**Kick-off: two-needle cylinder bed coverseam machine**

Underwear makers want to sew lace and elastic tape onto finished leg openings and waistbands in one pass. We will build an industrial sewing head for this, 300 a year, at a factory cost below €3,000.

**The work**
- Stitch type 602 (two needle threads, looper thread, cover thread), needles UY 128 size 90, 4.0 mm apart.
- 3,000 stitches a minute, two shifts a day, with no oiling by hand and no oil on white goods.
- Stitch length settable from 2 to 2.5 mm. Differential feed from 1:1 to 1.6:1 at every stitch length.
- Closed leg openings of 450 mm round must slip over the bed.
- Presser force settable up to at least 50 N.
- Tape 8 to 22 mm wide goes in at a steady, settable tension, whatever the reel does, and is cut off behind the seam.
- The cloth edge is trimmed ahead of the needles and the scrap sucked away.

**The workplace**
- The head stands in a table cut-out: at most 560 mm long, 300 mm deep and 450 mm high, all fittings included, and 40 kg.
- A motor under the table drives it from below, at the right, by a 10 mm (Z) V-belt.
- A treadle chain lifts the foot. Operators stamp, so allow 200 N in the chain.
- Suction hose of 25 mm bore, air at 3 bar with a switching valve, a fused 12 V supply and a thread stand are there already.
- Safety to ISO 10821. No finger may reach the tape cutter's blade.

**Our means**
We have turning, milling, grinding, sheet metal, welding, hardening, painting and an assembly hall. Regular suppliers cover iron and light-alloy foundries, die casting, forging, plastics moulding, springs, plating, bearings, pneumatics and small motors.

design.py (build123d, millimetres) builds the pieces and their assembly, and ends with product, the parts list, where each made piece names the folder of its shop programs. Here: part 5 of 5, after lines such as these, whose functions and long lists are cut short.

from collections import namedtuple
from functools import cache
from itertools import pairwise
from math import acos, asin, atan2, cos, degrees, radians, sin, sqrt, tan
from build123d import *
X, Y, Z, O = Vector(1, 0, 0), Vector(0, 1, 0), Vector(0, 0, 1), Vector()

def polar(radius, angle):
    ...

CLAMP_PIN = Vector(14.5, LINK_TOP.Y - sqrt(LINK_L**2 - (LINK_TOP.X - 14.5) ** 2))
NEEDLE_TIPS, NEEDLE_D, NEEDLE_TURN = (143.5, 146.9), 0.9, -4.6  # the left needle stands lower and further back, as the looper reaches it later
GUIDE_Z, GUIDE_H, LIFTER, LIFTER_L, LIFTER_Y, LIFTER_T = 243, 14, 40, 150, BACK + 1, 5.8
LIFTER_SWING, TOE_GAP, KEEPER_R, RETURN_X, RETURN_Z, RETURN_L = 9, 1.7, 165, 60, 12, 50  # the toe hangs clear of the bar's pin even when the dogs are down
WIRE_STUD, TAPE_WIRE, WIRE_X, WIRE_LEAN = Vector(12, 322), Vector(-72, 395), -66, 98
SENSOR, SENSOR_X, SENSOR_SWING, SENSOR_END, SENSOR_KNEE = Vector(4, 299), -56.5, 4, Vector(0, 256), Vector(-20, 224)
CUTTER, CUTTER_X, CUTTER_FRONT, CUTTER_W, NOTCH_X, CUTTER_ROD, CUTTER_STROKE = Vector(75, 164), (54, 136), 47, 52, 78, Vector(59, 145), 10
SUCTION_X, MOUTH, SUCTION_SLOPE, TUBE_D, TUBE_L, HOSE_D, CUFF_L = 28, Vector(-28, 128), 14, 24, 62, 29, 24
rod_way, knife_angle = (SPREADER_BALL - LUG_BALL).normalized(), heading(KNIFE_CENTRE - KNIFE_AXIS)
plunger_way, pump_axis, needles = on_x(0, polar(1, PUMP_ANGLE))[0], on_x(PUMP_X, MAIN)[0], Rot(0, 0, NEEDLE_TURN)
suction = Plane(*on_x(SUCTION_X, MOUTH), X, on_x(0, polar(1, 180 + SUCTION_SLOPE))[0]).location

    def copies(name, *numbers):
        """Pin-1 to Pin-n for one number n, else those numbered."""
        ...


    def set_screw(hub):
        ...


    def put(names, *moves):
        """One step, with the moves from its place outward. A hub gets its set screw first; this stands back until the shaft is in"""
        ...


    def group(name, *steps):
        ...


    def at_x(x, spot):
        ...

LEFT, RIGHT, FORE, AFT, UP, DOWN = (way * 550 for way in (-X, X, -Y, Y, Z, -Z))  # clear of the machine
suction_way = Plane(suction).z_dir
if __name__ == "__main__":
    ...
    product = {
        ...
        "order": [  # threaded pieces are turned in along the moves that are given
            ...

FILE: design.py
            *group("arm", put("Arm"), put("Long bush-2", AFT), put("Long bush-3", AFT), put(copies("Bar bush", 4, 5, 6), DOWN), put("Bar bush-7", UP),
                   group("lever", put("Spreader rod"), put("Lock nut-1", -rod_way * 50), put("Lock nut-2", rod_way * 50), put("Rod end-3, Rod end ball-3", -rod_way * 50),
                         put("Rod end-4, Rod end ball-4", rod_way * 50), put("Spreader arm", DOWN), put("Ball screw-3", UP), put("Needle lever", FORE), put("Ball screw-2", AFT),
                         put("Large rod end, Large rod end ball", RIGHT), put("Rod pin", AFT), put("Needle link", LEFT), put("Link pin-1", AFT), put("Bar clamp", LEFT), put("Link pin-2", AFT)),
                   put("@lever", LEFT), put("Lever pin", AFT), put(set_screw("Needle lever-1"), UP), put("Needle bar", UP), put("Spreader shaft", DOWN), put("Collar-3", DOWN), put("Cover take-up", DOWN),
                   put("Presser guide", LEFT), put("Presser spring", LEFT), put("Presser bar", DOWN), put("Foot regulator", UP), put("Lift pin", AFT),
                   group("needle rod", put("Needle rod"), put("Rod nut-2", UP)), put("@needle rod", DOWN), put("Rod nut-1", DOWN), put("Needle strap", DOWN), put("Eccentric-1", RIGHT),
                   put(["Large plug-2", *copies("Screw plug", 3, 4)], AFT), put(["Small plug-1", "Column plug", "Flow glass", "Post pin", *copies("Screw plug", 2)], FORE),
                   put("Needle holder", DOWN), put("Spreader guide", DOWN), put(copies("Needle", 2), DOWN), put("Needle screw-1", polar(-60, NEEDLE_TURN)), put("Needle screw-2", polar(10, NEEDLE_TURN), DOWN),
                   group("spreader", put("Blade holder-2"), put("Spreader", DOWN), put(copies("Spreader screw", 2), DOWN)), put("@spreader", DOWN), put("Filler screw, Top guide", UP), put("Guide screw", LEFT)),
            *put("@arm", UP), *put(copies("Arm bolt", 4), DOWN),
            *group("foot", put("Foot shank"), put("Presser foot", DOWN), put("Hinge pin", LEFT)), *put("@foot", LEFT), *put("Foot screw", LEFT),
            *group("pump", put("Pump body"), put("Oil pipe", DOWN), put("Strainer", DOWN)), *put("@pump", -Y * 12, DOWN),
            *put("Main shaft", RIGHT), *put("Shaft seal-1", RIGHT), *group("rail", put("Oil rail"), put("Rail plug-1", LEFT), put("Rail plug-2", RIGHT)), *put("@rail", RIGHT),
            *put("Pump plunger", plunger_way * 22, DOWN), *put("Pump spring", plunger_way * 12, DOWN), *put("Pump plug", plunger_way * 6, DOWN), *put("Pulley", RIGHT),
            *put("Drive screw-1", UP), *put("Drive screw-2", DOWN), *put("Drive screw-3", Z * 20, Y * 25, DOWN), *put(set_screw("Take-up cam-1"), Z * 35, FORE), *put("Thread tube", FORE),
            *put("Pan gasket", DOWN), *put("Oil pan", DOWN), *put([*copies("Pan screw", 6), *copies("Isolator", 6), "Drain seal"], DOWN), *put([*copies("Isolator screw", 6), "Drain screw"], DOWN),
            *put("Belt guard", RIGHT), *put(copies("Guard screw", 3), RIGHT), *put("Nose cover", X * -10, DOWN), *put(copies("Nose screw", 2), LEFT),
            *group("cutter", put("Bed plate"), put("Cutter body", UP), put(copies("Cutter screw", 3), DOWN), put("Air cylinder, Piston rod", RIGHT), put(copies("Air cylinder screw", 2), LEFT),
                   put("Blade carrier", LEFT), put("Carrier screw", LEFT), put("Cutter rod", LEFT), put("Blade pin", FORE),
                   group("shears", put("Cutter jaw"), put(["Cutter blade", *copies("Guard spacer", 2)], AFT), put("Blade spring, Blade guard", AFT),
                         put("Pivot screw-3", AFT), put(["Pivot nut", *copies("Blade guard screw", 2)], FORE)),
                   put("@shears", FORE), put(copies("Jaw screw", 2), FORE), put("Flow valve-1", FORE), put("Flow valve-2", AFT)),
            *put("Slide plate", Z * 4, AFT), *put("@cutter", Z * 9, AFT), *put(copies("Plate screw", 4), Z * 10, FORE), *put("Guide post", Z * 13, FORE),
            *put("Bar eyelet, Eyelet guard", UP), *put("Eyelet screw", UP),
            *group("release", put("Release bar"), put(copies("Release pin", 8), FORE), put("Release rod", AFT)), *put("@release", FORE), *put("Release spring, Support spacer", FORE),
            *put("Lifter lever", AFT), *put("Lifter spring, Oil riser", AFT), *put("Shoulder screw-2, Pivot screw-1, Pivot screw-2", AFT),
            *put("Front cover, Tier guard, Rating plate, Take-up post, Thread eyelet-1, Thread eyelet-2, Thread guide", FORE), *put([*copies("Front screw", 7), *copies("Tier screw", 2)], FORE),
            *put("Tension support", FORE), *put(copies("Support screw", 3), FORE), *put(copies("Tension guide", 4), FORE), *put(copies("Tension post", 4), FORE),
            *put(copies("Inner disc", 4), FORE), *put(copies("Tension disc", 4), FORE), *put(copies("Spring shield", 4), FORE),
            *put(copies("Tension spring", 4), FORE), *put(copies("Tension nut", 4), FORE),
            *group("head cover", put("Head cover"), put("Finger guard", DOWN), put("Tape collar-1", RIGHT), put("Tape collar-2", RIGHT), put("Sensor stop, Cable clip", LEFT), put("Switch, Switch plunger", LEFT),
                   put([*copies("Switch screw", 2), "Clip screw"], LEFT), put("Terminal strip", AFT), put("Terminal screw", AFT)),
            *put("@head cover", LEFT), *put(copies("Cover screw", 3), LEFT),
            *group("sensor", put("Sensor arm"), put("Sensor lever", at_x(0, SENSOR_END - SENSOR_KNEE) * 3), put("End ring-3", RIGHT), put("Guide roller-2", RIGHT), put("End ring-4", RIGHT),
                   put("Trip screw", FORE)),
            *put("@sensor", LEFT), *put(copies("Spacer", 2), LEFT),
            *group("metering", put("Motor housing"), put("Small bush-2", RIGHT),
                   group("motor", put("Gear motor, Motor shaft"), put("Puller shaft", RIGHT), put("Motor shaft screw", AFT)), put("@motor", LEFT), put("Clamp screw-1", AFT),
                   put("Puller hub", RIGHT), put(set_screw("Puller hub-1"), UP), put("Puller tyre", RIGHT), put("Collar-4", RIGHT), put("Tape finger-1, Tape finger-2", UP), put("Nip rod", RIGHT), put("Clamp screw-2", FORE),
                   put("Roller axle", RIGHT), put("Nip spring", Z * 8, RIGHT),
                   group("nip", put("Nip lever"), put("Nip axle", RIGHT), put("Nip roller", RIGHT), put("End ring-5", RIGHT)), put("@nip", RIGHT),
                   put("End ring-1", RIGHT), put("Guide roller-1", RIGHT), put("End ring-2", RIGHT),
                   put("Spring pin", AFT), group("setting", put("Setting screw"), put("Setting nut", AFT)), put("@setting", FORE)),
            *put("Sensor spring", FORE), *put("@metering", FORE),
            *group("tape plate", put("Tape plate"), put("Wire stud", LEFT), put("Stud nut", RIGHT)), *put("@tape plate", LEFT),
            *put([*copies("Housing screw", 2), *copies("Tape plate screw", 2), "Sensor knob"], LEFT), *put("Tape wire", at_x(0, polar(100, WIRE_LEAN))), *put("Clamp screw-3", LEFT),
            *group("suction", put("Suction tube"), put("Suction bracket", RIGHT), put("Hose cuff", suction_way * 200), put("Hose", suction_way * 200)),
            *put("@suction", FORE), *put("Bracket screw", FORE), {"put": ["Tape-1"], "in_place": "threaded"},
        ],
        "spec": {"size": [508, 272, 400], "grams": 35000, "volts": 12, "watts": 2,  # the tape motor; the workplace's motor drives the pulley
                 "work": [{"drive": "crank", "by": "motor", "out": "needle bar", "travel": 31, "newtons": 20, "rated": 3500}],
                 "loads": [{"on": "Needle bar-1", "newtons": 800, "way": Z, "at": Z * CLAMP_PIN.Y},
                           {"on": "Lifter lever-1", "newtons": 200, "way": -Z, "at": (LIFTER + LIFTER_L, LIFTER_Y + 3, GUIDE_Z - 2)}],
                 "flows": [{"of": "air", "bar": 0.2, "bore": 20,
                            "in": (suction * Pos(0, 0, 2)).position, "out": (suction * Pos(0, -66, TUBE_L + 65)).position}]},
        "show": [
            {"move": {"lifter": LIFTER_SWING}, "seconds": 0.6}, {"move": {"lifter": 0}, "seconds": 0.4},
            {"move": {"crank": 1440, "puller": 360, "upper roller": 720, "lower roller": 720}, "seconds": 4, "steady": True},
            {"move": {"cutter": CUTTER_STROKE}, "seconds": 0.5}, {"move": {"cutter": 0}, "seconds": 0.5},
        ],
    }
